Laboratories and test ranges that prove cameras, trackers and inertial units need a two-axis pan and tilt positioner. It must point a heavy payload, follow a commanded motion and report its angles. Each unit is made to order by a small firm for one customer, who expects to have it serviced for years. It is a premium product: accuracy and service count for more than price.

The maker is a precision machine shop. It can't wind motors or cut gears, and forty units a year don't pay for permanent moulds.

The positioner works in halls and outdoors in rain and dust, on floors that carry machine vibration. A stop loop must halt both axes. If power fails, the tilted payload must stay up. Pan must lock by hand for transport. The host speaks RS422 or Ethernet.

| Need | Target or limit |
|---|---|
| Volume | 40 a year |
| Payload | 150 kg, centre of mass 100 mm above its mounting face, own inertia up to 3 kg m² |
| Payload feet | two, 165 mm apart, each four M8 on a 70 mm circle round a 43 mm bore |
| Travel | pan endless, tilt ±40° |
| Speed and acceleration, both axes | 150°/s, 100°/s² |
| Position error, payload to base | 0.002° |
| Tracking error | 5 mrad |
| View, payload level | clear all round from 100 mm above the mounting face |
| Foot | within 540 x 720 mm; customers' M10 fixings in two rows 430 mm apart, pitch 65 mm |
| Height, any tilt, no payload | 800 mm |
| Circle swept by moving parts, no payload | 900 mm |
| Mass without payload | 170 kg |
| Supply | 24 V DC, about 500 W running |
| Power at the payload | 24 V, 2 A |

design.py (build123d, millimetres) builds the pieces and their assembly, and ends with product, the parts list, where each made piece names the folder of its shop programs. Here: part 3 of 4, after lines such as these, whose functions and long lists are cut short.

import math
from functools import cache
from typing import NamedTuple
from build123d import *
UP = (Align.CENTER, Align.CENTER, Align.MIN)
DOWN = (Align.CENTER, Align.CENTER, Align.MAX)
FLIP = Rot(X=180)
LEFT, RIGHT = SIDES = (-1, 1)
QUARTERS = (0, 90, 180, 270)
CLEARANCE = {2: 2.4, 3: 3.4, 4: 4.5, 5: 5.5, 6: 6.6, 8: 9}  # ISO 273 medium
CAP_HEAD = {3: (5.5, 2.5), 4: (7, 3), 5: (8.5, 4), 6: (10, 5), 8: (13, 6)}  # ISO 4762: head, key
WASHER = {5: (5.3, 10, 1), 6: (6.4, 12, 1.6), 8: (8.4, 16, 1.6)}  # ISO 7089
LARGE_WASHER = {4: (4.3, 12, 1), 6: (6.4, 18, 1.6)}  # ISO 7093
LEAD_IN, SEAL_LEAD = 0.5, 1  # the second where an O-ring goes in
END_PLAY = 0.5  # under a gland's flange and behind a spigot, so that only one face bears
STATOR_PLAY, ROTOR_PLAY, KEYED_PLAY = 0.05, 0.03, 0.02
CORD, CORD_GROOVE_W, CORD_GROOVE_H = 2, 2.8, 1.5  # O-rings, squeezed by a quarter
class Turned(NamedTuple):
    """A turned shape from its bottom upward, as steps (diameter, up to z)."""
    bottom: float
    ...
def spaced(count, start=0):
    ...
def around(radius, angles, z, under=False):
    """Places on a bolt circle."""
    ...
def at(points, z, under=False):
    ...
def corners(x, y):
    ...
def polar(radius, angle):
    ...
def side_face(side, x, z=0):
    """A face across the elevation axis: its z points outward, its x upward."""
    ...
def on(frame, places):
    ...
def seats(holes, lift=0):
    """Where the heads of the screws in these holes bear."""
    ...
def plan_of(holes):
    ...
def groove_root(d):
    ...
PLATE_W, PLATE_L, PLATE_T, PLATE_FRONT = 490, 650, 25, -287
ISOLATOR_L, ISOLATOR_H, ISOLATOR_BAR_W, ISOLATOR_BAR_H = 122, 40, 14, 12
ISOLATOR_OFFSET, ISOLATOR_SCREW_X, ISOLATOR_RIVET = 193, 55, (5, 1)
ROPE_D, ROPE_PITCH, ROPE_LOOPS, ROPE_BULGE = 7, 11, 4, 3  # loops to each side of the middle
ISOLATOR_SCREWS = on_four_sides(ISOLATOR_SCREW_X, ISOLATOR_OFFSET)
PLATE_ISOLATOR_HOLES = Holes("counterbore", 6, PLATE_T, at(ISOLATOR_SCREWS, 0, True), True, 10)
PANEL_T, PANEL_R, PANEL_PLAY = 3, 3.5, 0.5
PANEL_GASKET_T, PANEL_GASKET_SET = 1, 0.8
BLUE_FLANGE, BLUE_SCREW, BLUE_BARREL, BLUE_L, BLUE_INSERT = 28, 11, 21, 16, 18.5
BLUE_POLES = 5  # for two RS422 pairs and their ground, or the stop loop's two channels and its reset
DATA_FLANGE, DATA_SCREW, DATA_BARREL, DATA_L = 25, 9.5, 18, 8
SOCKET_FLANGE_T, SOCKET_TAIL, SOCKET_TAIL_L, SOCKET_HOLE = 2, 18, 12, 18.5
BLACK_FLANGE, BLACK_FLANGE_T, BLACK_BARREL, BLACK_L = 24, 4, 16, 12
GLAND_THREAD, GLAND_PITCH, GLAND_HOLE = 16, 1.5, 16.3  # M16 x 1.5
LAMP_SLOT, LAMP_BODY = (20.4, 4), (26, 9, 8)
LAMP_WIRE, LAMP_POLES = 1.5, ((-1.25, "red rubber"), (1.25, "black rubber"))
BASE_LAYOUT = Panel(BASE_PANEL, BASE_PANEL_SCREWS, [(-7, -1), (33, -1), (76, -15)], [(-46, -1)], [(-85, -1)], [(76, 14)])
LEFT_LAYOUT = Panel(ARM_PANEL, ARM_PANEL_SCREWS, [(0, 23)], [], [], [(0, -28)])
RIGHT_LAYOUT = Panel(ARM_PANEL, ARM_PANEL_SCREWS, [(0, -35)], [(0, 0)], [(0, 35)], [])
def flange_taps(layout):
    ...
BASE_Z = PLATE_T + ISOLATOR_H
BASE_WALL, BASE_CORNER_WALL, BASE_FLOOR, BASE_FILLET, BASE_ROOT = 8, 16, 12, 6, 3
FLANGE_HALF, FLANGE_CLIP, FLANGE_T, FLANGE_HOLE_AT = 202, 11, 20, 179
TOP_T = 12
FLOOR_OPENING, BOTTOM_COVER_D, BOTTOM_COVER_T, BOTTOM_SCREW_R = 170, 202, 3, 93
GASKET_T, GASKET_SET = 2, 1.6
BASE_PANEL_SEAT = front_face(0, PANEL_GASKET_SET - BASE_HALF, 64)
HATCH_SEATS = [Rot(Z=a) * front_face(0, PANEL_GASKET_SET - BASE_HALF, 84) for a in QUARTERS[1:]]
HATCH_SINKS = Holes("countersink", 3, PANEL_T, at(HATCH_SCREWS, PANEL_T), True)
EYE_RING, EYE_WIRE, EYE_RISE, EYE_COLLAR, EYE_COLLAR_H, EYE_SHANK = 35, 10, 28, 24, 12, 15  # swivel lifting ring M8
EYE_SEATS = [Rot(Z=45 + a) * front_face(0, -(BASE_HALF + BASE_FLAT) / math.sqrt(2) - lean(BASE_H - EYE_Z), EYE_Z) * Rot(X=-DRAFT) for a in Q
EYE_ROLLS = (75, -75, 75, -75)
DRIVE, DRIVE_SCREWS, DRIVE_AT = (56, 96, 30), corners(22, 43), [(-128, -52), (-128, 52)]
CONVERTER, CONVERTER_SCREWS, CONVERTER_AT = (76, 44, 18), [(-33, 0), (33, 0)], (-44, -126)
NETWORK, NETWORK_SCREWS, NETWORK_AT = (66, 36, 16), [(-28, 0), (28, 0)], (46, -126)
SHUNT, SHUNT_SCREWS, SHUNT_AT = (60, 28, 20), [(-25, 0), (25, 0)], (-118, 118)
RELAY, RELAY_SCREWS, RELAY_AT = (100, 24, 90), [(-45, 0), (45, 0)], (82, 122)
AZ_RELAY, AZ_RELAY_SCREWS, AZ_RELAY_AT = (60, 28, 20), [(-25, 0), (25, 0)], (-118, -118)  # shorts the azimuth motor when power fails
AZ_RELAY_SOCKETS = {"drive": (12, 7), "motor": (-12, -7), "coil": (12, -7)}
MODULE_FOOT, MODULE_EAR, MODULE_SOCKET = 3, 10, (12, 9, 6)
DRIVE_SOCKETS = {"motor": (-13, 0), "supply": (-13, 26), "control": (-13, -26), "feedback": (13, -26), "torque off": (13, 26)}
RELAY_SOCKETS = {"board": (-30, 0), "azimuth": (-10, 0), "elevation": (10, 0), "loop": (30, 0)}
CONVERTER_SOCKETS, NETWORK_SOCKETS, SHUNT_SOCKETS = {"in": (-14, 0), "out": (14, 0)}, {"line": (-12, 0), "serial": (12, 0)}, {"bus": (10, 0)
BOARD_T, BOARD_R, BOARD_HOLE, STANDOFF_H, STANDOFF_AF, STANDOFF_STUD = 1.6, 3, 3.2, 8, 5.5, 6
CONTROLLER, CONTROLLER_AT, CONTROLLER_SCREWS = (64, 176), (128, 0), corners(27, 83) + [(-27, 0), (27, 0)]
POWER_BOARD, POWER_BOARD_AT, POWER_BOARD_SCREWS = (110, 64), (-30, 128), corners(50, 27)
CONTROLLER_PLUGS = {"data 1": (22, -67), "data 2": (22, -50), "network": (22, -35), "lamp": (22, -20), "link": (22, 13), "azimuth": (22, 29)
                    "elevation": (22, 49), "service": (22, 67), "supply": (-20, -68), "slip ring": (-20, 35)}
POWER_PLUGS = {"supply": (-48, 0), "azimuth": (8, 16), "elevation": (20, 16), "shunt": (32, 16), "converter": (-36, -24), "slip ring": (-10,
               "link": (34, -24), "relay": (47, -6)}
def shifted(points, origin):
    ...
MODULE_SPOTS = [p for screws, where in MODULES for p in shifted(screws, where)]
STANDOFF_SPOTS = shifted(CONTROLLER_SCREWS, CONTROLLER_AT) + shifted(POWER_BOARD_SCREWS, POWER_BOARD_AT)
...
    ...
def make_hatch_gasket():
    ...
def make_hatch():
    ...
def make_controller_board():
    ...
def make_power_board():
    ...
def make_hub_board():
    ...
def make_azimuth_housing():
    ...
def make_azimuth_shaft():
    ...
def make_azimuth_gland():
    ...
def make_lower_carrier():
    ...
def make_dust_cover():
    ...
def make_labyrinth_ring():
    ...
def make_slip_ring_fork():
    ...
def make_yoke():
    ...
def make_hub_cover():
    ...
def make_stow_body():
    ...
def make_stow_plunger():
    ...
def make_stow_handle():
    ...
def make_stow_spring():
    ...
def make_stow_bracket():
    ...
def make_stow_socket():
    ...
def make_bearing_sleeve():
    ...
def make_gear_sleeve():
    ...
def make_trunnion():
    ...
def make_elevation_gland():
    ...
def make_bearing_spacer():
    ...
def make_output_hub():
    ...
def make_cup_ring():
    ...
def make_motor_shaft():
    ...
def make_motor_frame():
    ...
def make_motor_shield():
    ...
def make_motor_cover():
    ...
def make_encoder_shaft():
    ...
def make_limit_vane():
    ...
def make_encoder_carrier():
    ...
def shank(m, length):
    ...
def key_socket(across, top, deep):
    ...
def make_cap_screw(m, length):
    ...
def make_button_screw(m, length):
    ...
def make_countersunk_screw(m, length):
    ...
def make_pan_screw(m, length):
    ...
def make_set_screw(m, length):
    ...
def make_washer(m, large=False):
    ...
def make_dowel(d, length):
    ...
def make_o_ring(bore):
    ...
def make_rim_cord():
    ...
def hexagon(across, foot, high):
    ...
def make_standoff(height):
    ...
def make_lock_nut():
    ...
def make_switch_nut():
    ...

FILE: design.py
@cache
def make_shaft_nut(bore, outer, height):
    """A precision lock nut; its screws press brass pads on the thread, and none touches the bearing. The holes in its top take a pin spanner."""
    with BuildPart() as nut:
        turn(Turned(0, [(outer, height)], [(bore, height)]))
        with Locations(*around((bore + outer) / 4, QUARTERS, height)):
            Cylinder((outer - bore) / 8, height / 3, align=DOWN, mode=Mode.SUBTRACT)
    return nut.part


def make_key(size):
    with BuildPart() as key:
        with BuildSketch():
            SlotOverall(size.length, size.width)
        extrude(amount=size.width)
    return key.part


def keyed_bore(d, key, foot, length):
    with Locations((0, 0, foot)):
        Cylinder(d / 2, length, align=UP, mode=Mode.SUBTRACT)
        Box(d / 2 + key.in_hub, key.width + KEYED_PLAY, length, align=(Align.MIN, Align.CENTER, Align.MIN), mode=Mode.SUBTRACT)


def make_lifting_ring():
    """The ring turns round its screw, and so lines up with the pull."""
    with BuildPart() as ring:
        shank(8, EYE_SHANK)
        Cylinder(EYE_COLLAR / 2, EYE_COLLAR_H, align=UP)
        with Locations(Pos(Z=EYE_RISE) * Rot(X=90)):
            Torus(EYE_RING / 2, EYE_WIRE / 2)
        with Locations((0, 0, EYE_COLLAR_H)):
            Cylinder(CAP_HEAD[8][0] / 2, 8, align=UP)  # the screw's head
        key_socket(CAP_HEAD[8][1], EYE_COLLAR_H + 8, 3)
    return ring.part


def make_isolator():
    """Two bars and the wire rope that winds through them."""
    low, high = ISOLATOR_BAR_H / 2, ISOLATOR_H - ISOLATOR_BAR_H / 2
    slant = math.hypot(high - low, ROPE_PITCH / 2)
    with BuildPart(mode=Mode.PRIVATE) as loop:  # half a turn, from bar to bar
        with BuildLine() as path:
            Line((slant / 2, 1), (slant / 2, ROPE_BULGE))
            CenterArc((0, ROPE_BULGE), slant / 2, 0, 180)
            Line((-slant / 2, ROPE_BULGE), (-slant / 2, 1))
        with BuildSketch(Plane((slant / 2, 1, 0), z_dir=(0, 1, 0))):
            Circle(ROPE_D / 2)
        sweep(path=path.wire())
    tip = math.degrees(math.atan2(ROPE_PITCH / 2, high - low))
    with BuildPart() as isolator:
        with Locations((0, 0, low), (0, 0, high)):
            Box(ISOLATOR_L, ISOLATOR_BAR_W, ISOLATOR_BAR_H)
        with Locations(*[Pos(s * (k + 1) * ROPE_PITCH, 0, ISOLATOR_H / 2) * Rot(Z=way) * Rot(Y=90 + tip) for s in SIDES for k in range(ROPE_LOOPS) for way in (0, 180)]):
            add(loop.part)
        with Locations(*[Pos(Z=z) * Rot(X=90) for z in (low, high)]):
            Cylinder(ISOLATOR_RIVET[0] / 2, ISOLATOR_BAR_W + 2 * ISOLATOR_RIVET[1])
        with Locations(*[(s * ISOLATOR_SCREW_X, 0, 0) for s in SIDES]):
            Cylinder(6 / 2, ISOLATOR_H, align=UP, mode=Mode.SUBTRACT)
    return isolator.part


def bearing_lands(size):
    pitch = (size.bore + size.outer) / 2
    return pitch, pitch - 0.6 * size.ball, pitch + 0.6 * size.ball


@cache
def make_outer_ring(size):
    pitch, _, land = bearing_lands(size)
    with BuildPart() as ring:
        with BuildSketch(Plane.XZ) as section:
            with Locations((land / 2, 0)):
                Rectangle((size.outer - land) / 2, size.width, align=(Align.MIN, Align.MIN))
            chamfer(section.vertices().group_by(Axis.X)[-1], 0.6)
            with Locations((pitch / 2, size.width / 2)):
                Circle(0.51 * size.ball, mode=Mode.SUBTRACT)
        revolve(axis=Axis.Z)
    return ring.part


@cache
def make_inner_ring(size):
    """The inner ring with its balls."""
    pitch, land, _ = bearing_lands(size)
    with BuildPart() as ring:
        with BuildSketch(Plane.XZ) as section:
            with Locations((size.bore / 2, 0)):
                Rectangle((land - size.bore) / 2, size.width, align=(Align.MIN, Align.MIN))
            chamfer(section.vertices().group_by(Axis.X)[0], 0.6)
        revolve(axis=Axis.Z)
        with Locations(*around(pitch / 2, spaced(size.balls, 180 / size.balls), size.width / 2)):
            Sphere(size.ball / 2)
    return ring.part


def make_stator(size, bolts=None, keyways=()):
    with BuildPart() as stack:
        Cylinder(size.outer / 2, size.stack, align=UP)
        Cylinder(size.gap_d / 2, size.stack, align=UP, mode=Mode.SUBTRACT)
        with PolarLocations(size.gap_d / 2, size.slots):
            Box(2.4, 1.2, size.stack, align=UP, mode=Mode.SUBTRACT)  # slot mouths
        if bolts:
            with Locations(*plan_of(bolts)):
                Cylinder(CLEARANCE[bolts.size] / 2, size.stack, align=UP, mode=Mode.SUBTRACT)
        if keyways:
            with Locations(*around(size.outer / 2, keyways, 0)):
                Box(2 * STATOR_KEYWAY[1], STATOR_KEYWAY[0], size.stack, align=UP, mode=Mode.SUBTRACT)
    return stack.part


def make_windings(size):
    outer, inner = size.outer / 2 - size.rim - 1, size.gap_d / 2 + 1.3
    with BuildPart() as windings:
        with Locations((0, 0, -size.winding), (0, 0, size.stack)):
            Cylinder(outer, size.winding, align=UP)
            Cylinder(inner, size.winding, align=UP, mode=Mode.SUBTRACT)
        ends = windings.edges().filter_by(GeomType.CIRCLE).group_by(Axis.Z)
        chamfer(ends[0] + ends[-1], size.winding / 4)
        if size.hall_board:
            with BuildSketch(Plane.XY.offset(size.stack + size.winding)):
                Circle(outer - 1)
                Circle(inner, mode=Mode.SUBTRACT)
            extrude(amount=size.hall_board)
    return windings.part


def make_rotor(size, bolts=None):
    outer, length = size.gap_d / 2 - size.air, size.stack + 2 * size.overhang
    with BuildPart() as rotor:
        Cylinder(outer, length, align=UP)
        Cylinder(size.bore / 2, length, align=UP, mode=Mode.SUBTRACT)
        with PolarLocations(outer, size.poles):
            Box(2 * size.magnet, 0.5, length, align=UP, mode=Mode.SUBTRACT)  # between the magnets
        if bolts:
            with Locations(*plan_of(bolts)):
                Cylinder(CLEARANCE[bolts.size] / 2, length, align=UP, mode=Mode.SUBTRACT)
    return rotor.part


def make_circular_spline():
    """The three parts of the strain wave gear have z = 0 on this ring's seat. Their fine teeth are drawn smooth"""
    with BuildPart() as ring:
        Cylinder(GEAR_D / 2, GEAR_W, align=UP)
        chamfer(ring.edges().filter_by(GeomType.CIRCLE), 1)
        Hole(GEAR_TEETH_D / 2 + 0.1)
        with Locations(*plan_of(GEAR_SLEEVE_SPLINE_TAPS)):
            Hole(CLEARANCE[5] / 2)
    return ring.part


def make_flexspline():
    radius, floor, boss = GEAR_TEETH_D / 2 - 0.3, CUP_WALL / 2 - CUP_L, CUP_BOSS_D / 2
    inner = radius - 1.5 * CUP_WALL
    with BuildPart() as cup:
        with BuildSketch(Plane.XZ) as section:
            Polygon((CUP_BORE / 2, -CUP_L), (boss, -CUP_L), (boss, floor), (inner + CUP_WALL, floor), (inner + CUP_WALL, -CUP_WALL), (radius, 0), (radius, GEAR_W),
                    (inner, GEAR_W), (inner, floor + CUP_WALL), (boss, floor + CUP_WALL), (boss, CUP_BOSS_T - CUP_L), (CUP_BORE / 2, CUP_BOSS_T - CUP_L), align=None)
            fillet(near(section, inner + CUP_WALL, floor), 4 * CUP_WALL)
            fillet(near(section, inner, floor + CUP_WALL), 3 * CUP_WALL)
        revolve(axis=Axis.Z)
        with Locations(*plan_of(OUTPUT_CUP_TAPS)):
            Hole(CLEARANCE[5] / 2)
        with Locations(*plan_of(OUTPUT_CUP_DOWELS)):
            Hole((CUP_DOWEL_D + CUP_DOWEL_PLAY) / 2)
    return cup.part


def make_wave_generator():
    with BuildPart() as plug:
        Cylinder(GEAR_TEETH_D / 2 - 2 * CUP_WALL, GEAR_W, align=UP)
        with BuildSketch(Plane.XY.offset(GEAR_W)):  # between the races
            Circle(WAVE_BALL_R + 0.4 * WAVE_BALL)
            Circle(WAVE_BALL_R - 0.4 * WAVE_BALL, mode=Mode.SUBTRACT)
        extrude(amount=-GEAR_W / 2, mode=Mode.SUBTRACT)
        with Locations(*around(WAVE_BALL_R, spaced(WAVE_BALLS, 180 / WAVE_BALLS), GEAR_W / 2)):
            Sphere(WAVE_BALL / 2)
        Cylinder(WAVE_HUB_D / 2, WAVE_HUB_L, align=UP)
        keyed_bore(WAVE_BORE, GEAR_KEY, 0, WAVE_HUB_L)
    return plug.part


def scale_ring(d, hub, bore, reach, centre, taps):
    """An encoder's ring. Its web, on z = 0, is screwed to the shaft's end; its hub reaches down the shaft."""
    with BuildPart() as ring:
        with Locations((0, 0, SCALE_WEB)):
            Cylinder(d / 2, SCALE_W, align=DOWN)
            Cylinder(centre / 2, SCALE_W, align=DOWN, mode=Mode.SUBTRACT)
        Cylinder(hub / 2, reach, align=DOWN)
        Cylinder(bore / 2, reach, align=DOWN, mode=Mode.SUBTRACT)
        with Locations(*plan_of(taps)):
            Cylinder(CLEARANCE[3] / 2, SCALE_WEB, align=UP, mode=Mode.SUBTRACT)
    return ring.part

def make_azimuth_scale():
    return scale_ring(AZ_SCALE_D, AZ_SCALE_HUB, AZ_SCALE_BORE, LOW_BEARING_FOOT - SHAFT_FOOT - END_PLAY, SHAFT_BORE, SHAFT_SCALE_TAPS)


def make_elevation_scale():
    return scale_ring(EL_SCALE_D, EL_SCALE_HUB, STUB_D, EL_SCALE_REACH, STUB_BORE, STUB_SCALE_TAPS)


AZ_HEAD_OUTLET = side_face(RIGHT, HEAD[0] / 2, HEAD[2] / 2 - 1)
EL_HEAD_OUTLET = Rot(Z=90) * side_face(RIGHT, HEAD[1] / 2, HEAD[2] - 3)


def make_read_head(outlet):
    with BuildPart() as head:
        with BuildSketch():
            RectangleRounded(*HEAD[:2], 2)
        extrude(amount=HEAD[2])
        with Locations(*[(0, s * HEAD_SCREW_Y, HEAD[2]) for s in SIDES]):
            CounterBoreHole(CLEARANCE[3] / 2, 3, HEAD_SINK)
        with Locations(outlet):
            Box(*HEAD_SOCKET)  # keyed socket
    return head.part


def make_slip_ring_stator():
    with BuildPart() as stator:
        Cylinder(SLIP_D / 2, SLIP_L, align=UP)
        chamfer(stator.edges().group_by(Axis.Z)[-1], 1)
        Cylinder(SLIP_FLANGE / 2, SLIP_FLANGE_T, align=DOWN)
        Cylinder(SLIP_CAP / 2, SLIP_FLANGE_T + SLIP_CAP_H, align=DOWN)
        with Locations((0, 0, 10)):
            Cylinder(SLIP_ROTOR_D / 2 + 0.05, SLIP_L, align=UP, mode=Mode.SUBTRACT)
        with PolarLocations(SLIP_R, 4):
            Cylinder(CLEARANCE[3] / 2, SLIP_FLANGE_T, align=DOWN, mode=Mode.SUBTRACT)
    return stator.part


def make_slip_ring_rotor():
    with BuildPart() as rotor:
        with Locations((0, 0, 10)):
            Cylinder(SLIP_ROTOR_D / 2, SLIP_TOP - DUST_FOOT - 10, align=UP)
        with Locations(*[(s * SLIP_FLATS, 0, SHAFT_TOP - DUST_FOOT - FORK_T) for s in SIDES]):
            Box(SLIP_FLATS, SLIP_ROTOR_D, SLIP_ROTOR_D, align=UP, mode=Mode.SUBTRACT)  # flats for the fork
    return rotor.part


def make_brake_body():
    """Coil, springs, armature and end plate, drawn released."""
    with BuildPart() as body:
        Cylinder(BRAKE_D / 2, BRAKE_L, align=UP)
        Hole(BRAKE_BORE / 2)
        with Locations((0, 0, BRAKE_DISC_Z - BRAKE_AIR)):
            Cylinder(BRAKE_DISC_D / 2 + 1, BRAKE_DISC_T + 2 * BRAKE_AIR, align=UP, mode=Mode.SUBTRACT)
        with Locations(*at(plan_of(SHIELD_BRAKE_TAPS), BRAKE_L)):
            CounterBoreHole(CLEARANCE[3] / 2, 3, BRAKE_SINK)
    return body.part


def make_brake_rotor():
    foot, length = BRAKE_HUB_Z[0] - SHIELD_TOP, BRAKE_HUB_Z[1] - BRAKE_HUB_Z[0]
    with BuildPart() as rotor:
        with Locations((0, 0, foot)):
            Cylinder(BRAKE_HUB_D / 2, length, align=UP)
        with Locations((0, 0, BRAKE_DISC_Z)):
            Cylinder(BRAKE_DISC_D / 2, BRAKE_DISC_T, align=UP)
        keyed_bore(BRAKE_STUB_D, BRAKE_KEY, foot, length)
    return rotor.part


def keyed_mouth(d, depth):
    """A socket's mouth at the place, with the rib that keys the plug."""
    Cylinder(d / 2, depth, align=DOWN, mode=Mode.SUBTRACT)
    with Locations((d / 2, 0, 0)):
        Box(d / 4, d / 6, depth, align=DOWN)


@cache
def make_drive_socket():
    with BuildPart() as socket:
        shank(DRIVE_SOCKET_D, DRIVE_SOCKET_L)
        hexagon(DRIVE_SOCKET_AF, 0, DRIVE_SOCKET_HEAD)
        with Locations(Pos(Z=-DRIVE_SOCKET_L) * FLIP):
            keyed_mouth(DRIVE_SOCKET_D - 3, DRIVE_SOCKET_L / 2)
    return socket.part


@cache
def make_shaft_seal():
    r, h = SEAL_D / 2, (SEAL_OD - SEAL_D) / 2
    outline = [(0.93, 0), (1, 0.1), (1, 0.9), (0.93, 1), (0.76, 1), (0.72, 0.95), (0.72, 0.28), (0.3, 0.28), (0.25, 0.42), (0.3, 0.56), (0.3, 0.95), (0.23, 0.95), (0, 0.72), (0.205, 0.28), (0.22, 0)]
    with BuildPart() as seal:
        with BuildSketch(Plane.XZ):
            Polygon(*[(r + a * h, b * SEAL_W) for a, b in outline], align=None)
        revolve(axis=Axis.Z)
    return seal.part


def make_v_ring():
    with BuildPart() as ring:
        with BuildSketch(Plane.XZ):
            Polygon(*shifted(V_RING[::-1], (SHAFT_FLANGE_D / 2, 0)), align=None)
        revolve(axis=Axis.Z)
    return ring.part


@cache
def make_proximity_switch():
    with BuildPart() as switch:
        Cylinder(SWITCH_D / 2, SWITCH_L, align=UP)  # it senses at z = 0
        chamfer(switch.edges().filter_by(GeomType.CIRCLE), LEAD_IN)
        with Locations((0, 0, SWITCH_L)):
            keyed_mouth(*SWITCH_SOCKET)
    return switch.part


@cache
def make_grommet(hole):
    with BuildPart() as grommet:
        Cylinder((hole + GROMMET_GRIP) / 2, GROMMET_L, align=DOWN)
        Cylinder(hole / 2 + GROMMET_LIP, GROMMET_LIP_T, align=UP)
        Hole(hole / 2 - GROMMET_WALL)
    return grommet.part


def make_lead_bung():
    with BuildPart() as bung:
        Cylinder(BUNG_D / 2, BUNG_L, align=UP)
        chamfer(bung.edges().filter_by(GeomType.CIRCLE), 1.5)
        Hole(BUNG_BORE / 2)
    return bung.part


def make_buffer():
    with BuildPart() as buffer:
        with Locations((0, 0, BUFFER_FOOT_T)):
            Cylinder(BUFFER_D / 2, BUFFER_L - BUFFER_FOOT_T, align=UP)
        fillet(buffer.edges().filter_by(GeomType.CIRCLE), 1.5)
        Cylinder(BUFFER_SLEEVE / 2, BUFFER_L, align=UP, mode=Mode.SUBTRACT)
    return buffer.part


def make_buffer_sleeve():
    with BuildPart() as sleeve:
        Cylinder(BUFFER_SLEEVE / 2, BUFFER_L, align=UP)
        Cylinder(BUFFER_FOOT_D / 2, BUFFER_FOOT_T, align=UP)
        Cylinder(WASHER[8][0] / 2, BUFFER_L, align=UP, mode=Mode.SUBTRACT)
    return sleeve.part


def make_breather():
    with BuildPart() as breather:
        shank(8, BREATHER_SHANK)
        hexagon(BREATHER_AF, 0, BREATHER_H)
        Cylinder(BREATHER_AF / 2 - 1, BREATHER_H + 2, align=UP)
        fillet(breather.edges().group_by(Axis.Z)[-1], 1.5)
        Cylinder(3, BREATHER_NOSE, align=UP)
        fillet(breather.edges().group_by(Axis.Z)[-1], 2)
    return breather.part


def flanged_shell(flange, screw, barrel, length, bore):
    with BuildPart() as shell:
        with BuildSketch():
            RectangleRounded(flange, flange, 3)
            with Locations(*corners(screw, screw)):
                Circle(CLEARANCE[2] / 2, mode=Mode.SUBTRACT)
        extrude(amount=SOCKET_FLANGE_T)
        Cylinder(barrel / 2 + 1, 2 * SOCKET_FLANGE_T, align=UP)
        Cylinder(barrel / 2, length, align=UP)
        Cylinder(SOCKET_TAIL / 2, SOCKET_TAIL_L, align=DOWN)
        with Locations((0, 0, SOCKET_FLANGE_T)):
            Cylinder(bore / 2, length, align=UP, mode=Mode.SUBTRACT)
        chamfer(shell.edges().group_by(Axis.Z)[-1], 0.4)
    return shell.part


@cache
def make_blue_shell():
    return flanged_shell(BLUE_FLANGE, BLUE_SCREW, BLUE_BARREL, BLUE_L, BLUE_INSERT)


@cache
def make_blue_insert():
    with BuildPart() as insert:
        with Locations((0, 0, BLUE_L)):
            Cylinder(BLUE_INSERT / 2, BLUE_L - SOCKET_FLANGE_T, align=DOWN)
            Cylinder(4, 2, align=DOWN, mode=Mode.SUBTRACT)
            with PolarLocations(2, BLUE_POLES, 90):
                Cylinder(0.7, 8, align=DOWN, mode=Mode.SUBTRACT)  # contacts
    return insert.part


@cache
def make_data_socket():
    return flanged_shell(DATA_FLANGE, DATA_SCREW, DATA_BARREL, DATA_L, DATA_BARREL - 4)


@cache
def make_black_socket():
    with BuildPart() as socket:
        Cylinder(BLACK_FLANGE / 2, BLACK_FLANGE_T, align=UP)
        fillet(socket.edges().group_by(Axis.Z)[-1], 2)
        Cylinder(BLACK_BARREL / 2, BLACK_L, align=UP)
        Cylinder(GLAND_THREAD / 2, SOCKET_TAIL_L, align=DOWN)
        with Locations((0, 0, BLACK_L)):
            Cylinder(BLACK_BARREL / 2 - 2, 3, align=DOWN, mode=Mode.SUBTRACT)
            with PolarLocations(3, 4, 45):
                Cylinder(0.75, 9, align=DOWN, mode=Mode.SUBTRACT)  # contacts
    return socket.part


@cache
def make_status_lamp():
    with BuildPart() as lamp:
        Box(*LAMP_BODY, align=DOWN)
        with BuildSketch():
            SlotOverall(LAMP_SLOT[0] - 0.4, LAMP_SLOT[1] - 0.4)
        extrude(amount=PANEL_T)
    return lamp.part


def make_payload_outlet():
    with BuildPart() as outlet:
        shank(8, OUTLET_TAIL)
        with BuildSketch():
            RectangleRounded(*OUTLET[:2], 4)
        extrude(amount=OUTLET[2])
        chamfer(outlet.edges().group_by(Axis.Z)[-1], 2)
        with Locations((0, 0, OUTLET[2])):
            Box(10, 5, 5, align=DOWN, mode=Mode.SUBTRACT)
    return outlet.part


def make_service_lead():
    """Elbow, conduit and plug. The elbow stands on x, and the conduit curves about z."""
    rise, sweep_angle = HOSE_PLUG_D / 2, HOSE_END - HOSE_START
    with BuildPart() as lead:
        with BuildSketch(Plane.XZ):
            with Locations((HOSE_R, rise)):
                Circle(HOSE_D / 2)
        revolve(axis=Axis.Z, revolution_arc=sweep_angle)
        with BuildPart(Pos(X=HOSE_R)) as elbow:
            Cylinder(HOSE_PLUG_D / 2, HOSE_PLUG_D + 1, align=UP)
            fillet(elbow.edges().group_by(Axis.Z)[-1], 1.5)
            Cylinder(GLAND_THREAD / 2, ELBOW_TAIL, align=DOWN)
        with BuildSketch(Rot(Z=sweep_angle) * Pos(HOSE_R, -2, rise) * Rot(X=-90) * Rot(Z=90)) as section:
            Circle(HOSE_PLUG_D / 2)
        extrude(amount=HOSE_PLUG_L)
        mouth = Rot(Z=sweep_angle) * Pos(HOSE_R, HOSE_PLUG_L - 2, rise) * Rot(X=-90)
        chamfer(lead.edges().filter_by(GeomType.CIRCLE).sort_by(lambda e: (e.arc_center - mouth.position).length)[0], 1.5)
        with Locations(mouth):
            Cylinder(9, 2, align=DOWN, mode=Mode.SUBTRACT)
            Cylinder(4, 8, align=DOWN, mode=Mode.SUBTRACT)
    return lead.part


def module(size, screws, sockets):
    """A potted unit on its cooling plate, with keyed sockets on top."""
    lengthwise = size[0] > size[1]
    with BuildPart() as unit:
        with BuildSketch():
            RectangleRounded(*size[:2], 3)
            with Locations(*screws):
                Circle(CLEARANCE[4] / 2, mode=Mode.SUBTRACT)
        extrude(amount=MODULE_FOOT)
        Box(size[0] - 2 * MODULE_EAR * lengthwise, size[1] - 2 * MODULE_EAR * (not lengthwise), size[2], align=UP, mode=Mode.ADD)
        with Locations(*at(sockets.values(), size[2])):
            Box(*MODULE_SOCKET, align=UP)
    return unit.part


@cache
def make_servo_drive():
    return module(DRIVE, DRIVE_SCREWS, DRIVE_SOCKETS)


def make_converter():
    return module(CONVERTER, CONVERTER_SCREWS, CONVERTER_SOCKETS)


def make_network_module():
    return module(NETWORK, NETWORK_SCREWS, NETWORK_SOCKETS)


def make_shunt_regulator():
    return module(SHUNT, SHUNT_SCREWS, SHUNT_SOCKETS)


def make_safety_relay():
    return module(RELAY, RELAY_SCREWS, RELAY_SOCKETS)


def make_azimuth_relay():
    return module(AZ_RELAY, AZ_RELAY_SCREWS, AZ_RELAY_SOCKETS)


# ================================================================ where things stand
BASE, DECK, YOKE = Pos(Z=BASE_Z), Pos(Z=DECK_Z), Pos(Z=YOKE_Z)
FLOOR = BASE * Pos(Z=BASE_FLOOR)
STOW = Pos(0, STOW_Y, STOW_Z)
CRADLE = Pos(Z=AXIS_Z) * Rot(X=TILT)
LEFT_HEAD, RIGHT_HEAD = HEADS = on(YOKE, HEAD_FACES)
LEFT_AXLE, RIGHT_AXLE = AXLES = [CRADLE * side_face(s, HEAD_OUT) for s in SIDES]
PANEL_SEATS = [BASE * BASE_PANEL_SEAT, *on(YOKE, ARM_PANEL_SEATS)]
PANELS = [seat * Pos(Z=PANEL_GASKET_SET) for seat in PANEL_SEATS]
HATCHES = [BASE * seat * Pos(Z=PANEL_GASKET_SET) for seat in HATCH_SEATS]
LAYOUTS = [BASE_LAYOUT, LEFT_LAYOUT, RIGHT_LAYOUT]
AZ_STACK = DECK * Pos(Z=AZ_STACK_TOP - AZ_MOTOR.stack)
AZ_BEARINGS = [DECK * Pos(Z=AZ_BEARING_FOOT + k * AZ_BEARING.width) for k in range(2)]
EL_BEARINGS = [Pos(Z=EL_BEARING_FOOT + k * EL_BEARING.width) for k in range(2)]
LOW_END = DECK * Rot(Z=AZ_HEAD_ANGLE)
READ_HEADS = [LOW_END * Pos(AZ_HEAD_X, 0, LOW_CARRIER.bottom) * FLIP, RIGHT_HEAD * Rot(Z=EL_HEAD_ANGLE) * Pos(EL_HEAD_X, 0, SLEEVE_FLANGE)]
LIMIT_Z = HUB_FLANGE_TOP + VANE_T + SWITCH_GAP
LIMIT_SWITCH, SLOW_SWITCH = LIMIT_SWITCHES = on(RIGHT_HEAD, seats(EL_CARRIER_LIMIT_TAPS, LIMIT_Z - SLEEVE_FLANGE))[::-1]
STOW_SWITCH = STOW * Pos(0, STOW_BORE / 2 + SWITCH_GAP, STOW_SWITCH_Z) * Rot(X=-90)
HUB_DECK = DECK * Pos(Z=SHAFT_TOP + HUB_STANDOFF_H)
GEAR, EL_STACK, BRAKE = (LEFT_HEAD * Pos(Z=z) for z in (GEAR_SEAT, EL_STACK_FOOT, SHIELD_TOP))
MOTOR_NOSE, MOTOR_TAIL = GEAR * FLIP, LEFT_HEAD * Pos(Z=BRAKE_HUB_Z[1])
SENSOR_SOCKET, MOTOR_SOCKET = on(LEFT_HEAD, SHIELD_SOCKET_TAPS.places)
ELBOW = DECK * Rot(Z=HOSE_START)
BUFFERS = on(YOKE, YOKE_BUFFER_TAPS.places)
BRACKET_PLACE = YOKE * BRACKET_SEAT


def both(frames, places):
    return [f * p for f in frames for p in places]


def on_panels(kind, z=PANEL_T, under=False):
    return [f * p for f, layout in zip(PANELS, LAYOUTS) for p in at(getattr(layout, kind), z, under)]


def spot(frame, x=0, y=0, z=0):
    return tuple((frame * Pos(x, y, z)).position)


def lead(d, points, body="base", finish="black rubber", then=None):
    """A cable along straight runs, bent to a little over three diameters. then: (body, points) where it goes on over a joint."""
    way = [(body, Vector(p)) for p in points] + ([(then[0], Vector(p)) for p in then[1]] if then else [])
    heading = [(b[1] - a[1]).normalized() for a, b in zip(way, way[1:])]
    through = [(*way[0], heading[0])]
    for (carrier, corner), before, after in zip(way[1:], heading, heading[1:]):
        setback = 3.1 * d * math.tan(math.radians(before.get_angle(after)) / 2)
        through += [(carrier, corner - before * setback, before), (carrier, corner + after * setback, after)] if setback > 0.2 else [(carrier, corner, after)]
    through.append((*way[-1], heading[-1]))
    return {"d": d, "finish": finish, "through": [[b, [round(v, 2) for v in p], [round(v, 4) for v in t]] for b, p, t in through]}


def arch(a, b, z, *via):
    """Up from one plug, along at that height, and down into the other."""
    return [a, (*a[:2], z), *[(*v, z) for v in via], (*b[:2], z), b]


def base_leads():
    def plugs(origin, spots, height):
        return {name: spot(FLOOR, *shifted([where], origin)[0], height) for name, where in spots.items()}

    def from_panel(where, tail, y, z, b, *via):
        a = spot(PANELS[0], *where, PANEL_T - tail)
        return [a, (a[0], y, a[2]), *[(*v, z) for v in via], (*b[:2], z), b]

    def to_slip_ring(a, z, angle, radius, *via):
        low = DECK_Z + DUST_FOOT - SLIP_FLANGE_T - 4
        return arch(a, (*polar(radius, angle), low), z, *via) + [(*polar(SLIP_CAP / 2, angle), low)]

    control, power = plugs(CONTROLLER_AT, CONTROLLER_PLUGS, STANDOFF_H + BOARD_T), plugs(POWER_BOARD_AT, POWER_PLUGS, STANDOFF_H + BOARD_T)
    azimuth, elevation, converter, network, shunt, relay, shorting = (plugs(origin, spots, size[2] + MODULE_SOCKET[2]) for origin, spots, size in (
        (DRIVE_AT[0], DRIVE_SOCKETS, DRIVE), (DRIVE_AT[1], DRIVE_SOCKETS, DRIVE), (CONVERTER_AT, CONVERTER_SOCKETS, CONVERTER),
        (NETWORK_AT, NETWORK_SOCKETS, NETWORK), (SHUNT_AT, SHUNT_SOCKETS, SHUNT), (RELAY_AT, RELAY_SOCKETS, RELAY),
        (AZ_RELAY_AT, AZ_RELAY_SOCKETS, AZ_RELAY)))
    outside, winding = ((*polar(r, MOTOR_LEAD_ANGLE), DECK_Z + MOTOR_LEAD_Z) for r in (140, AZ_MOTOR.outer / 2 - AZ_MOTOR.rim - 1))
    head, elbow = spot(READ_HEADS[0] * AZ_HEAD_OUTLET, z=HEAD_SOCKET[2] / 2), spot(ELBOW, HOSE_R, 0, -ELBOW_TAIL)
    data_1, data_2, stop = BASE_LAYOUT.blue
    return [
        lead(8, from_panel(BASE_LAYOUT.black[0], SOCKET_TAIL_L, -140, 140, power["supply"], (-154, -90), (-154, 86), (-118, 134))),
        lead(6, arch(power["azimuth"], azimuth["supply"], 172, (-92, 144), (-128, 100), (-128, 6)), finish="red rubber"),
        lead(6, arch(power["elevation"], elevation["supply"], 162, (-30, 126), (-96, 122)), finish="red rubber"),
        lead(5, arch(power["shunt"], shunt["bus"], 152, (-24, 122), (-70, 114)), finish="red rubber"),
        lead(7, arch(azimuth["motor"], shorting["drive"], 136), finish="orange rubber"),
        lead(7, [shorting["motor"], (*shorting["motor"][:2], outside[2]), outside, winding], finish="orange rubber"),
        lead(3, arch((converter["in"][0] - 4, *converter["in"][1:]), shorting["coil"], 116), finish="red rubber"),  # shares the converter's plug
        lead(4, [head, (-108, 0, head[2]), (-108, 0, 146), (-107, -40, 146), (*azimuth["feedback"][:2], 146), azimuth["feedback"]], finish="grey rubber"),
        lead(8, to_slip_ring(elevation["motor"], 150, 128, 106), finish="orange rubber"),
        lead(5, to_slip_ring(elevation["feedback"], 136, 148, 106), finish="grey rubber"),
        lead(4, arch(power["converter"], converter["in"], 184, (-108, 52), (-108, -70)), finish="red rubber"),
        lead(4, arch(converter["out"], control["supply"], 150, (70, -118)), finish="red rubber"),
        lead(6, to_slip_ring(power["slip ring"], 126, 70, 105, (-16, 113), (12, 112)), finish="red rubber"),
        lead(6, to_slip_ring(control["slip ring"], 126, 44, 108), finish="grey rubber"),
        lead(4, arch(power["link"], control["link"], 144, (86, 104), (124, 60)), finish="grey rubber"),
        lead(4, arch(control["azimuth"], azimuth["control"], 212, (110, -80), (50, -122), (-70, -122)), finish="grey rubber"),
        lead(4, arch(control["elevation"], elevation["control"], 216, (70, 106), (-62, 106)), finish="grey rubber"),
        lead(4, from_panel(data_1, SOCKET_TAIL_L, -152, 160, control["data 1"], (20, -140), (112, -128)), finish="grey rubber"),
        lead(4, from_panel(data_2, SOCKET_TAIL_L, -152, 168, control["data 2"], (62, -147), (124, -104)), finish="grey rubber"),
        lead(5, from_panel(stop, SOCKET_TAIL_L, -146, 120, (136, 48, 120), (128, -110), (136, -60))[:-1] + arch((136, 86, 194), relay["loop"], 194)[1:], finish="yellow rubber"),
        lead(4, arch(power["relay"], relay["board"], 190), finish="yellow rubber"),
        lead(4, arch(relay["azimuth"], azimuth["torque off"], 200, (-56, 116), (-118, 56)), finish="yellow rubber"),
        lead(4, arch(relay["elevation"], elevation["torque off"], 208, (-70, 122)), finish="yellow rubber"),
        lead(4, from_panel(BASE_LAYOUT.data[0], SOCKET_TAIL_L, -146, 128, network["line"]), finish="blue rubber"),
        lead(3, arch(network["serial"], control["network"], 136, (104, -96)), finish="grey rubber"),
        *[lead(LAMP_WIRE, from_panel(*shifted(BASE_LAYOUT.lamp, (pole, 0)), PANEL_T + LAMP_BODY[2], -140 - pole, 143, tuple(Vector(control["lamp"]) - (0, pole, 0)), (122 + 1.5 * pole, -70)),
               finish=colour) for pole, colour in LAMP_POLES],
        lead(5, arch(elbow, control["service"], 222, (-85, 138), (95, 138))),
    ]

def yoke_leads():
    def plug(name, dx=0, dy=0):
        return spot(HUB_DECK, *shifted([HUB_PLUGS[name]], (dx, dy))[0], BOARD_T)

    def from_slip_ring(start, z, end):
        return arch(spot(DECK, *start, SLIP_TOP), end, YOKE_Z + z)

    def beam(side, start, y, z, x, *via):
        """From the hub board along the beam and round the knee; the arm follows at x."""
        return [start, (*start[:2], YOKE_Z + z)] + [spot(YOKE, *p) for p in (*[(*v, z) for v in via], (side * 110, y, z), (side * (x - 42), y, z), (side * x, y, z + 42))]

    def to_sleeve(side, start, z, radius, angle, x=ARM_IN + ARM_IN_WALL + 5):
        mouth = spot(HEADS[side > 0], *polar(radius, angle), x - HEAD_OUT)
        return beam(side, start, mouth[1], z, x) + [mouth]

    def to_panel(side, start, y, z, where, tail, *via):
        end = spot(PANELS[1 + (side > 0)], *where, PANEL_T - tail)
        return beam(side, start, y, z, ARM_PANEL_X, *via) + [(end[0], y, end[2]), end]

    def to_carrier(name, z, angle, top, *via):
        """Through the right sleeve, past the vane and through the encoder carrier."""
        through = [(*polar(LEAD_WAY_R, angle), SLEEVE_FLOOR + 6), (*polar(CARRIER_WAY_R, angle), -10), (*polar(CARRIER_WAY_R, angle), top), *[(*v, top) for v in via]]
        return to_sleeve(RIGHT, plug(name), z, LEAD_WAY_R, angle) + [spot(RIGHT_HEAD, *p) for p in through]

    def into_switch(switch, top):
        return [spot(switch, z=top - LIMIT_Z), spot(switch, z=SWITCH_L)]

    def motor_wire(angle, start, way):
        """From a socket's tail over the shield, and down to the windings."""
        tail, end = shifted([start], polar(GEAR_WAY_R, angle))[0], shifted([way], plan_of(SHIELD_WIRE_WAY)[0])[0]
        return [spot(LEFT_HEAD, *p) for p in arch((*tail, tails), (*end, EL_STACK_FOOT + EL_MOTOR.stack + EL_MOTOR.winding + EL_MOTOR.hall_board), MOTOR_BORE_TOP + 1)]

    def brake_wire(pole):
        tail = shifted([(2 * pole / 3 + 2, 3 - pole)], polar(GEAR_WAY_R, sensors))[0]
        return [spot(LEFT_HEAD, *p) for p in ((*tail, tails), (*tail, MOTOR_BORE_TOP - 1), (*polar(BRAKE_D / 2, 155 + 2 * pole), MOTOR_BORE_TOP - 1))]

    (front, middle, rear), (sensors, phases) = LEAD_WAY_ANGLES, GEAR_WAY_ANGLES
    over, groove, tails = COVER_END - COVER_END_T - 3, 3 - CHANNEL_DEPTH + CRADLE_FACE, SHIELD_TOP + DRIVE_SOCKET_HEAD
    head, stow = spot(READ_HEADS[1] * EL_HEAD_OUTLET, z=HEAD_SOCKET[2] / 2), spot(STOW_SWITCH, z=SWITCH_L)
    return [
        *[lead(4, from_slip_ring((-6, 4.5 * k), 56, plug("ring motor", 4.2 * k, 3 * k)), "yoke", "orange rubber") for k in (-1, 0, 1)],
        lead(5, from_slip_ring((1, 6.5), 58, plug("ring feedback")), "yoke", "grey rubber"),
        lead(5, from_slip_ring((1, -6.5), 58, plug("ring signals")), "yoke", "grey rubber"),
        lead(5, from_slip_ring((0, 0), 58, plug("ring power")), "yoke", "red rubber"),
        lead(8, to_sleeve(LEFT, plug("motor"), 62, GEAR_WAY_R, phases) + [spot(MOTOR_SOCKET, z=-DRIVE_SOCKET_L)], "yoke", "orange rubber"),
        lead(6, to_sleeve(LEFT, plug("motor sensors"), 58, GEAR_WAY_R, sensors) + [spot(SENSOR_SOCKET, z=-DRIVE_SOCKET_L)], "yoke", "grey rubber"),
        *[lead(2.2, motor_wire(phases, (-1.3 * k, 2.3 * k), (-0.3 - 1.6 * k, 1.6 * k - 0.8)), "yoke", "orange rubber") for k in (-1, 0, 1)],
        lead(2.2, motor_wire(sensors, (0, -3), (0.4, 2.8)), "yoke", "grey rubber"),
        *[lead(LAMP_WIRE, brake_wire(pole), "yoke", colour) for pole, colour in LAMP_POLES],
        lead(5, to_panel(LEFT, plug("left socket"), -40, 52, LEFT_LAYOUT.blue[0], SOCKET_TAIL_L), "yoke", "red rubber"),
        *[lead(LAMP_WIRE, to_panel(LEFT, plug("lamp", pole), -58 - pole, 60, *shifted(LEFT_LAYOUT.lamp, (pole, 0)), PANEL_T + LAMP_BODY[2], (-30 + pole, -54 - pole)), "yoke", colour)
          for pole, colour in LAMP_POLES],
        lead(3, arch(plug("stow"), stow, stow[2], (-10, -46), (0, -64))[:-1], "yoke", "grey rubber"),
        lead(5, to_panel(RIGHT, plug("right socket"), -56, 50, RIGHT_LAYOUT.blue[0], SOCKET_TAIL_L), "yoke", "red rubber"),
        lead(4, to_panel(RIGHT, plug("sync out"), -47, 63, RIGHT_LAYOUT.data[0], SOCKET_TAIL_L, (30, -47)), "yoke", "grey rubber"),
        lead(4, to_panel(RIGHT, plug("sync in"), -38, 57, RIGHT_LAYOUT.black[0], SOCKET_TAIL_L, (60, -26)), "yoke", "grey rubber"),
        lead(4, to_carrier("encoder", 50, front, spot(EL_HEAD_OUTLET)[2] + SLEEVE_FLANGE, (-34, EL_HEAD_X)) + [head], "yoke", "grey rubber"),
        lead(3, to_carrier("limit", 50, rear - 2, over - 3, (-34, -20), (-14, -44), (4, -50)) + into_switch(LIMIT_SWITCH, over - 3), "yoke", "grey rubber"),
        lead(3, to_carrier("slow", 50, rear + 2, over + 0.5, (-26, -36), (18, -30), (46, 0)) + into_switch(SLOW_SWITCH, over + 0.5), "yoke", "grey rubber"),
        lead(4, to_carrier("payload", 50, middle, over, (0, 0)) + [spot(RIGHT_HEAD)], "yoke", "black rubber",
             ("cradle", [spot(RIGHT_AXLE, *p) for p in ((0, 0, CRADLE_FACE + 30), (0, 0, groove), (*CHANNEL_PATH[1], groove), (CHANNEL_PATH[2][0], CHANNEL_PATH[2][1] + 4, groove))])),
    ]


def copies(name, count=1, after=0):
    return [f"{name}-{after + k + 1}" for k in range(count)]


def made(name, material, finish, **more):
    return {name: {"folder": name.lower().replace(" ", "_"), "material": material, "finish": finish, **more}}


def unit(name, sold_as, material, finish, grams, *threads):
    return {name: {"bought": sold_as, "material": material, "finish": finish, "grams": grams, **({"threads": list(threads)} if threads else {})}}


def thread(male, d, pitch, z0, z1, x=0, y=0):
    return {"male": male, "d": d, "pitch": pitch, "from": [x, y, z0], "to": [x, y, z1]}


def put(names, way=(0, 0, 1), travel=60):
    return {"put": [names] if isinstance(names, str) else names, "from": [round(v, 4) for v in way], "travel": travel}


def group(name, first, *steps):
    return {"group": name, "steps": [{"put": [first] if isinstance(first, str) else first}, *steps]}


if __name__ == "__main__":
    cap, button, washer, dowel = make_cap_screw, make_button_screw, make_washer, make_dowel
    isolator, lifting_ring, trunnion = make_isolator(), make_lifting_ring(), make_trunnion()
    hatch, hatch_gasket, arm_gasket = make_hatch(), make_hatch_gasket(), make_arm_panel_gasket()
    buffer, buffer_sleeve = make_buffer(), make_buffer_sleeve()
    sleeve_ways = on(LEFT_HEAD, around(GEAR_WAY_R, GEAR_WAY_ANGLES, SLEEVE_FLOOR - SLEEVE_WEB, True)) + on(RIGHT_HEAD, SLEEVE_LEAD_HOLES.places)
    assembly = Compound(children=[
        Location() * make_bottom_plate(),  # Bottom plate-1
        *[Rot(Z=a) * Pos(0, -ISOLATOR_OFFSET, PLATE_T) * isolator for a in QUARTERS],  # Isolator
        *[p * cap(6, 25) for p in seats(PLATE_ISOLATOR_HOLES)],  # Foot screw
        BASE * make_base(),  # Base-1
        *[BASE * p * washer(6) for p in at(ISOLATOR_SCREWS, FLANGE_T)],  # Flange washer
        *[BASE * p * cap(6, 30) for p in at(ISOLATOR_SCREWS, FLANGE_T + WASHER[6][2])],  # Flange screw
        BASE * BASE_EARTH_TAP.places[0] * button(3, 6),  # Earth screw-1
        *[BASE * p * Rot(Z=roll) * lifting_ring for p, roll in zip(EYE_SEATS, EYE_ROLLS)],  # Lifting ring
        BASE * Pos(Z=-GASKET_T) * make_bottom_gasket(),  # Bottom gasket-1
        BASE * Pos(Z=-GASKET_SET - BOTTOM_COVER_T) * make_bottom_cover(),  # Bottom cover-1
        *[BASE * p * cap(4, 10) for p in seats(BASE_COVER_TAPS, GASKET_SET + BOTTOM_COVER_T)],  # Bottom screw
        *[BASE * p * hatch_gasket for p in HATCH_SEATS],  # Hatch gasket
        *[p * hatch for p in HATCHES],  # Hatch
        *[p * make_countersunk_screw(3, 8) for p in both(HATCHES, HATCH_SINKS.places)],  # Hatch screw
        *[FLOOR * p * make_servo_drive() for p in at(DRIVE_AT, 0)],  # Servo drive
        FLOOR * Pos(*CONVERTER_AT) * make_converter(),  # Converter-1
        FLOOR * Pos(*NETWORK_AT) * make_network_module(),  # Ethernet module-1
        FLOOR * Pos(*SHUNT_AT) * make_shunt_regulator(),  # Shunt regulator-1
        FLOOR * Pos(*RELAY_AT) * make_safety_relay(),  # Safety relay-1
        FLOOR * Pos(*AZ_RELAY_AT) * make_azimuth_relay(),  # Azimuth relay-1
        *[FLOOR * p * cap(4, 8) for p in at(MODULE_SPOTS, MODULE_FOOT)],  # Module screw
        *[FLOOR * p * make_standoff(STANDOFF_H) for p in at(STANDOFF_SPOTS, 0)],  # Standoff
        FLOOR * Pos(*CONTROLLER_AT, STANDOFF_H) * make_controller_board(),  # Controller board-1
        FLOOR * Pos(*POWER_BOARD_AT, STANDOFF_H) * make_power_board(),  # Power board-1
        *[FLOOR * p * button(3, 6) for p in at(STANDOFF_SPOTS, STANDOFF_H + BOARD_T)],  # Board screw
        *[BASE * p * Pos(Z=-BASE_DOWEL_HOLES.depth) * dowel(6, 16) for p in BASE_DOWEL_HOLES.places],  # Top dowel
        DECK * make_top_plate(),  # Top plate-1
        DECK * Pos(Z=CORD_GROOVE_H - CORD / 2 - TOP_T) * make_rim_cord(),  # Rim cord-1
        *[DECK * p * washer(5) for p in TOP_BOLT_HOLES.places],  # Top washer
        *[DECK * p * cap(5, 25) for p in seats(TOP_BOLT_HOLES, WASHER[5][2])],  # Top screw
        DECK * Pos(Y=STOW_Y) * make_stow_socket(),  # Stow socket-1
        *[DECK * Pos(Y=STOW_Y) * p * cap(5, 16) for p in seats(SOCKET_BOLT_HOLES)],  # Socket screw
        ELBOW * make_service_lead(),  # Service lead-1
        ELBOW * Pos(HOSE_R, 0, -TOP_T) * FLIP * make_lock_nut(),  # Elbow nut-1

        DECK * make_azimuth_housing(),  # Azimuth housing-1
        DECK * Pos(Z=CORD / 2 - CORD_GROOVE_H) * make_o_ring(HOUSING_CORD_D - CORD),  # Housing O-ring-1
        DECK * HOUSING_LEAD_HOLE.places[0] * make_grommet(HOUSING_LEAD_HOLE.size),  # Housing grommet-1
        DECK * HOUSING_DOWEL_HOLE.places[0] * Pos(Z=-HOUSING_DOWEL_HOLE.depth) * dowel(6, 20),  # Housing dowel-1
        *[DECK * p * cap(6, 25) for p in seats(TOP_HOUSING_HOLES)],  # Housing screw
        *[p * make_outer_ring(AZ_BEARING) for p in AZ_BEARINGS],  # Main bearing outer
        *[p * make_inner_ring(AZ_BEARING) for p in AZ_BEARINGS],  # Main bearing inner
        DECK * make_azimuth_gland(),  # Azimuth gland-1
        DECK * Pos(Z=GLAND_CORD_Z) * make_o_ring(groove_root(AZ_BEARING.outer)),  # Gland O-ring-1
        *[DECK * p * cap(5, 16) for p in seats(AZ_GLAND_HOLES)],  # Azimuth gland screw
        DECK * make_azimuth_shaft(),  # Azimuth shaft-1
        DECK * Pos(Z=AZ_GLAND_TOP) * make_v_ring(),  # V-ring-1
        DECK * Pos(Z=AZ_BEARING_FOOT) * FLIP * make_shaft_nut(AZ_BEARING.bore, AZ_NUT_D, AZ_NUT_H),  # Azimuth nut-1
        AZ_STACK * make_stator(AZ_MOTOR, HOUSING_STATOR_TAPS),  # Azimuth stator-1
        AZ_STACK * make_windings(AZ_MOTOR),  # Azimuth windings-1
        *[DECK * p * cap(4, 60) for p in seats(HOUSING_STATOR_TAPS, AZ_MOTOR.stack)],  # Stator screw
        AZ_STACK * Pos(Z=-AZ_MOTOR.overhang) * make_rotor(AZ_MOTOR, SHAFT_ROTOR_TAPS),  # Azimuth rotor-1
        *[DECK * p * cap(4, 60) for p in seats(SHAFT_ROTOR_TAPS, AZ_MOTOR.stack + 2 * AZ_MOTOR.overhang)],  # Rotor screw
        DECK * Pos(Z=LOW_BEARING_FOOT) * make_outer_ring(LOW_BEARING),  # Lower bearing outer-1
        DECK * Pos(Z=LOW_BEARING_FOOT) * make_inner_ring(LOW_BEARING),  # Lower bearing inner-1
        LOW_END * make_lower_carrier(),  # Lower carrier-1
        *[DECK * p * cap(5, 20) for p in seats(CARRIER_BOLT_HOLES)],  # Lower carrier screw
        DECK * Pos(Z=SHAFT_FOOT) * FLIP * make_azimuth_scale(),  # Azimuth encoder ring-1
        *[DECK * p * cap(3, 10) for p in seats(SHAFT_SCALE_TAPS, SCALE_WEB)],  # Azimuth ring screw
        READ_HEADS[0] * make_read_head(AZ_HEAD_OUTLET),  # Azimuth read head-1
        *[p * cap(3, 16) for p in both(READ_HEADS, at([(0, s * HEAD_SCREW_Y) for s in SIDES], HEAD[2] - HEAD_SINK))],  # Read head screw
        LOW_END * make_dust_cover(),  # Dust cover-1
        *[LOW_END * p * cap(3, 35) for p in seats(DUST_BOLT_HOLES)],  # Dust cover screw
        DECK * Pos(Z=DUST_FOOT) * make_slip_ring_stator(),  # Slip ring stator-1
        DECK * Pos(Z=DUST_FOOT) * make_slip_ring_rotor(),  # Slip ring rotor-1
        *[DECK * p * cap(3, 8) for p in seats(DUST_SLIP_TAPS, SLIP_FLANGE_T)],  # Slip ring screw
        DECK * Pos(Z=SHAFT_TOP) * make_slip_ring_fork(),  # Slip ring fork-1
        *[DECK * p * cap(4, 10) for p in seats(SHAFT_FORK_TAPS, FORK_T)],  # Fork screw
        DECK * SHAFT_DOWEL_HOLE.places[0] * Pos(Z=-SHAFT_DOWEL_HOLE.depth) * dowel(8, 30),  # Yoke dowel-1
        DECK * make_labyrinth_ring(),  # Labyrinth ring-1

        YOKE * make_yoke(),  # Yoke-1
        *[YOKE * p * cap(8, 35) for p in around(YOKE_BOLT_R, YOKE_BOLT_ANGLES, YOKE_BOLT_SEAT)],  # Yoke screw
        *[DECK * p * make_standoff(HUB_STANDOFF_H) for p in SHAFT_BOARD_TAPS.places],  # Hub standoff
        HUB_DECK * make_hub_board(),  # Hub board-1
        *[HUB_DECK * p * button(3, 6) for p in at(HUB_BOARD_SCREWS, BOARD_T)],  # Hub board screw
        YOKE * Pos(Z=BEAM_H) * make_hub_cover(),  # Hub cover-1
        YOKE * Pos(Z=BEAM_H + HUB_CORD_Z) * make_o_ring(groove_root(HUB_OPENING)),  # Hub O-ring-1
        *[YOKE * Pos(Z=BEAM_H) * p * make_countersunk_screw(3, 8) for p in HUB_COVER_HOLES.places],  # Hub cover screw
        *[YOKE * p * make_set_screw(6, 8) for p in YOKE_SIGHT_TAPS.places],  # Head plug
        *[p * buffer for p in BUFFERS],  # Buffer
        *[p * buffer_sleeve for p in BUFFERS],  # Buffer sleeve
        *[p * Pos(Z=BUFFER_L) * washer(8) for p in BUFFERS],  # Buffer washer
        *[p * Pos(Z=BUFFER_L + WASHER[8][2]) * button(8, 30) for p in BUFFERS],  # Buffer screw
        YOKE * YOKE_BREATHER_TAP.places[0] * make_breather(),  # Breather-1

        BRACKET_PLACE * make_stow_bracket(),  # Stow bracket-1
        *[BRACKET_PLACE * p * cap(4, 12) for p in at(BRACKET_SCREWS, BRACKET[2])],  # Bracket screw
        STOW * make_stow_body(),  # Stow body-1
        *[BRACKET_PLACE * p * make_countersunk_screw(4, 10) for p in BRACKET_SINKS.places],  # Stow body screw
        *[STOW * p * Pos(Z=-STOW_DOWEL_HOLES.depth) * dowel(5, 8) for p in STOW_DOWEL_HOLES.places],  # Stow dowel
        STOW * make_stow_plunger(),  # Stow plunger-1
        STOW * PLUNGER_TAP.places[0] * make_stow_handle(),  # Stow handle-1
        STOW * Pos(Z=SPRING_SEAT) * make_stow_spring(),  # Stow spring-1
        STOW * STOW_GREASE_TAP.places[0] * button(3, 6),  # Grease plug-1
        STOW_SWITCH * make_proximity_switch(),  # Stow switch-1
        YOKE * YOKE_SWITCH_TAP.places[0] * Pos(Z=-YOKE_SWITCH_TAP.depth) * FLIP * make_switch_nut(),  # Stow switch nut-1

        PANEL_SEATS[0] * make_base_panel_gasket(),  # Base panel gasket-1
        *[p * arm_gasket for p in PANEL_SEATS[1:]],  # Arm panel gasket
        PANELS[0] * make_base_panel(),  # Base panel-1
        PANELS[1] * make_left_panel(),  # Left panel-1
        PANELS[2] * make_right_panel(),  # Right panel-1
        *[p * button(3, 8) for p in on_panels("screws")],  # Panel screw
        *[p * make_blue_shell() for p in on_panels("blue")],  # Flange connector
        *[p * make_blue_insert() for p in on_panels("blue")],  # Connector insert
        *[p * make_data_socket() for p in on_panels("data")],  # Data connector

        *[f * p * make_pan_screw(2, 5) for f, layout in zip(PANELS, LAYOUTS) for p in seats(flange_taps(layout), SOCKET_FLANGE_T)],  # Connector screw
        *[p * make_black_socket() for p in on_panels("black")],  # Round connector
        *[p * make_lock_nut() for p in on_panels("black", 0, True)],  # Connector nut
        *[p * make_status_lamp() for p in on_panels("lamp", 0)],  # Status lamp

        LEFT_HEAD * make_gear_sleeve(),  # Gear sleeve-1
        RIGHT_HEAD * make_bearing_sleeve(),  # Bearing sleeve-1
        *[f * taps.places[0] * button(4, 6) for f, taps in zip(HEADS, (GEAR_SLEEVE_BOND_TAP, SLEEVE_BOND_TAP))],  # Bonding screw
        *[f * Pos(Z=SLEEVE_CORD_Z) * make_o_ring(groove_root(SLEEVE_D)) for f in HEADS],  # Sleeve O-ring
        *[f * Pos(Z=NOSE_CORD_Z) * make_o_ring(groove_root(SLEEVE_NOSE_D)) for f in HEADS],  # Nose O-ring
        *[p * make_grommet(LEAD_WAY_D) for p in sleeve_ways],  # Sleeve grommet
        *[p * cap(5, 16) for p in both(HEADS, seats(SLEEVE_BOLT_HOLES))],  # Sleeve screw
        *[YOKE * p * Pos(Z=-YOKE_SLEEVE_DOWELS.depth) * dowel(4, 12) for p in YOKE_SLEEVE_DOWELS.places],  # Sleeve dowel
        *[f * Pos(Z=SLEEVE_END + LEAD_IN) * make_shaft_seal() for f in HEADS],  # Trunnion seal
        *[p * make_outer_ring(EL_BEARING) for p in both(HEADS, EL_BEARINGS)],  # Trunnion bearing outer
        *[p * make_inner_ring(EL_BEARING) for p in both(AXLES, EL_BEARINGS)],  # Trunnion bearing inner
        RIGHT_HEAD * Pos(Z=EL_BEARING_FOOT - EL_FLOAT) * make_bearing_spacer(),  # Bearing spacer-1
        RIGHT_HEAD * make_elevation_gland(),  # Elevation gland-1
        *[RIGHT_HEAD * p * cap(4, 12) for p in seats(EL_GLAND_HOLES)],  # Elevation gland screw
        *[f * trunnion for f in AXLES],  # Trunnion
        RIGHT_AXLE * Pos(Z=TRUNNION_END - HUB_SPIGOT_L - 2 * BUNG_L) * make_lead_bung(),  # Lead bung-1
        *[f * Pos(Z=EL_BEARING_TOP) * make_shaft_nut(EL_BEARING.bore, EL_NUT_D, EL_NUT_H) for f in AXLES],  # Elevation nut
        *[p * cap(8, 80) for p in both(AXLES, seats(TRUNNION_BOLT_HOLES))],  # Trunnion screw
        *[p * Pos(Z=-TRUNNION_DOWEL_HOLES.depth) * dowel(6, 20) for p in both(AXLES, TRUNNION_DOWEL_HOLES.places)],  # Trunnion dowel

        *[LEFT_AXLE * p * Pos(Z=-TRUNNION_HUB_DOWELS.depth) * dowel(5, 16) for p in TRUNNION_HUB_DOWELS.places],  # Output dowel
        LEFT_AXLE * make_output_hub(),  # Output hub-1
        *[LEFT_AXLE * p * cap(5, 16) for p in seats(OUTPUT_BOLT_HOLES)],  # Output hub screw
        *[LEFT_AXLE * p * Pos(Z=-OUTPUT_CUP_DOWELS.depth) * dowel(CUP_DOWEL_D, CUP_DOWEL_L) for p in OUTPUT_CUP_DOWELS.places],  # Cup dowel
        LEFT_AXLE * Pos(Z=GEAR_SEAT) * make_flexspline(),  # Flexspline-1
        LEFT_AXLE * Pos(Z=OUTPUT_TOP + CUP_BOSS_T) * make_cup_ring(),  # Cup ring-1
        *[LEFT_AXLE * p * cap(5, 20) for p in seats(OUTPUT_CUP_TAPS, CUP_BOSS_T + CUP_RING_T)],  # Cup screw
        GEAR * make_circular_spline(),  # Circular spline-1
        *[LEFT_HEAD * p * cap(5, 25) for p in seats(GEAR_SLEEVE_SPLINE_TAPS, GEAR_W)],  # Spline screw
        GEAR * make_wave_generator(),  # Wave generator-1
        LEFT_HEAD * make_motor_shaft(),  # Motor shaft-1
        LEFT_HEAD * KEY_SEATS[0][1] * make_key(GEAR_KEY),  # Gear key-1
        MOTOR_NOSE * washer(6, True),  # Nose washer-1
        MOTOR_NOSE * Pos(Z=LARGE_WASHER[6][2]) * cap(6, 12),  # Nose screw-1
        LEFT_HEAD * Pos(Z=FRONT_BEARING_FOOT) * make_outer_ring(FRONT_BEARING),  # Front bearing outer-1
        LEFT_HEAD * Pos(Z=FRONT_BEARING_FOOT) * make_inner_ring(FRONT_BEARING),  # Front bearing inner-1
        LEFT_HEAD * Pos(Z=REAR_BEARING_FOOT) * make_outer_ring(REAR_BEARING),  # Rear bearing outer-1
        LEFT_HEAD * Pos(Z=REAR_BEARING_FOOT) * make_inner_ring(REAR_BEARING),  # Rear bearing inner-1
        LEFT_HEAD * make_motor_frame(),  # Motor frame-1
        LEFT_HEAD * Pos(Z=GEAR_CORD_Z) * make_o_ring(groove_root(GEAR_D)),  # Frame O-ring-1
        *[LEFT_HEAD * p * cap(5, 16) for p in seats(GEAR_SLEEVE_FRAME_TAPS, FRAME_FLANGE_T)],  # Frame screw
        EL_STACK * make_stator(EL_MOTOR, keyways=STATOR_KEY_ANGLES),  # Elevation stator-1
        EL_STACK * make_windings(EL_MOTOR),  # Elevation windings-1
        *[LEFT_HEAD * p * make_set_screw(4, STATOR_KEY_L) for p in seats(FRAME_KEY_TAPS, STATOR_KEY_L - (FRAME_D - EL_MOTOR.outer) / 2 - STATOR_KEYWAY[1])],  # Stator key screw
        LEFT_HEAD * Pos(Z=EL_ROTOR_FOOT) * make_rotor(EL_MOTOR),  # Elevation rotor-1
        LEFT_HEAD * make_motor_shield(),  # Motor shield-1
        *[LEFT_HEAD * p * cap(3, 12) for p in seats(SHIELD_BOLT_HOLES)],  # Shield screw
        LEFT_HEAD * SHIELD_WIRE_WAY.places[0] * make_grommet(WIRE_WAY_D),  # Shield grommet-1
        MOTOR_SOCKET * make_drive_socket(),  # Motor socket-1
        SENSOR_SOCKET * make_drive_socket(),  # Sensor socket-1
        BRAKE * make_brake_body(),  # Brake body-1
        BRAKE * make_brake_rotor(),  # Brake rotor-1
        *[LEFT_HEAD * p * cap(3, 20) for p in seats(SHIELD_BRAKE_TAPS, BRAKE_L - BRAKE_SINK)],  # Brake screw
        LEFT_HEAD * KEY_SEATS[1][1] * make_key(BRAKE_KEY),  # Brake key-1
        MOTOR_TAIL * washer(4, True),  # Tail washer-1
        MOTOR_TAIL * Pos(Z=LARGE_WASHER[4][2]) * cap(4, 8),  # Tail screw-1
        LEFT_HEAD * make_motor_cover(),  # Motor cover-1
        LEFT_HEAD * Pos(Z=GEAR_CORD_Z) * make_o_ring(groove_root(SLEEVE_D)),  # Motor cover O-ring-1
        *[LEFT_HEAD * p * cap(4, 20) for p in seats(GEAR_SLEEVE_COVER_TAPS, MOTOR_BOLT_HOLES.depth)],  # Motor cover screw

        RIGHT_AXLE * make_encoder_shaft(),  # Encoder shaft-1
        RIGHT_AXLE * Pos(Z=HUB_FLANGE_TOP) * make_limit_vane(),  # Limit vane-1
        *[RIGHT_AXLE * p * cap(5, 20) for p in seats(TRUNNION_HUB_TAPS, HUB_FLANGE_T + VANE_T)],  # Encoder shaft screw
        RIGHT_HEAD * make_encoder_carrier(),  # Encoder carrier-1
        RIGHT_HEAD * Pos(Z=CAP_CORD_Z) * make_o_ring(groove_root(SLEEVE_BORE)),  # Carrier O-ring-1
        *[RIGHT_HEAD * p * make_countersunk_screw(4, 12) for p in EL_CARRIER_SINKS.places],  # Encoder carrier screw
        *[p * make_proximity_switch() for p in LIMIT_SWITCHES],  # Limit switch
        *[RIGHT_HEAD * p * make_switch_nut() for p in EL_CARRIER_LIMIT_TAPS.places],  # Limit switch nut
        *[RIGHT_HEAD * p * make_grommet(LEAD_WAY_D) for p in EL_CARRIER_LEAD_HOLES.places],  # Carrier grommet
        RIGHT_AXLE * Pos(Z=STUB_END) * make_elevation_scale(),  # Elevation encoder ring-1
        *[RIGHT_AXLE * p * cap(3, 10) for p in seats(STUB_SCALE_TAPS, SCALE_WEB)],  # Elevation ring screw
        READ_HEADS[1] * make_read_head(EL_HEAD_OUTLET),  # Elevation read head-1
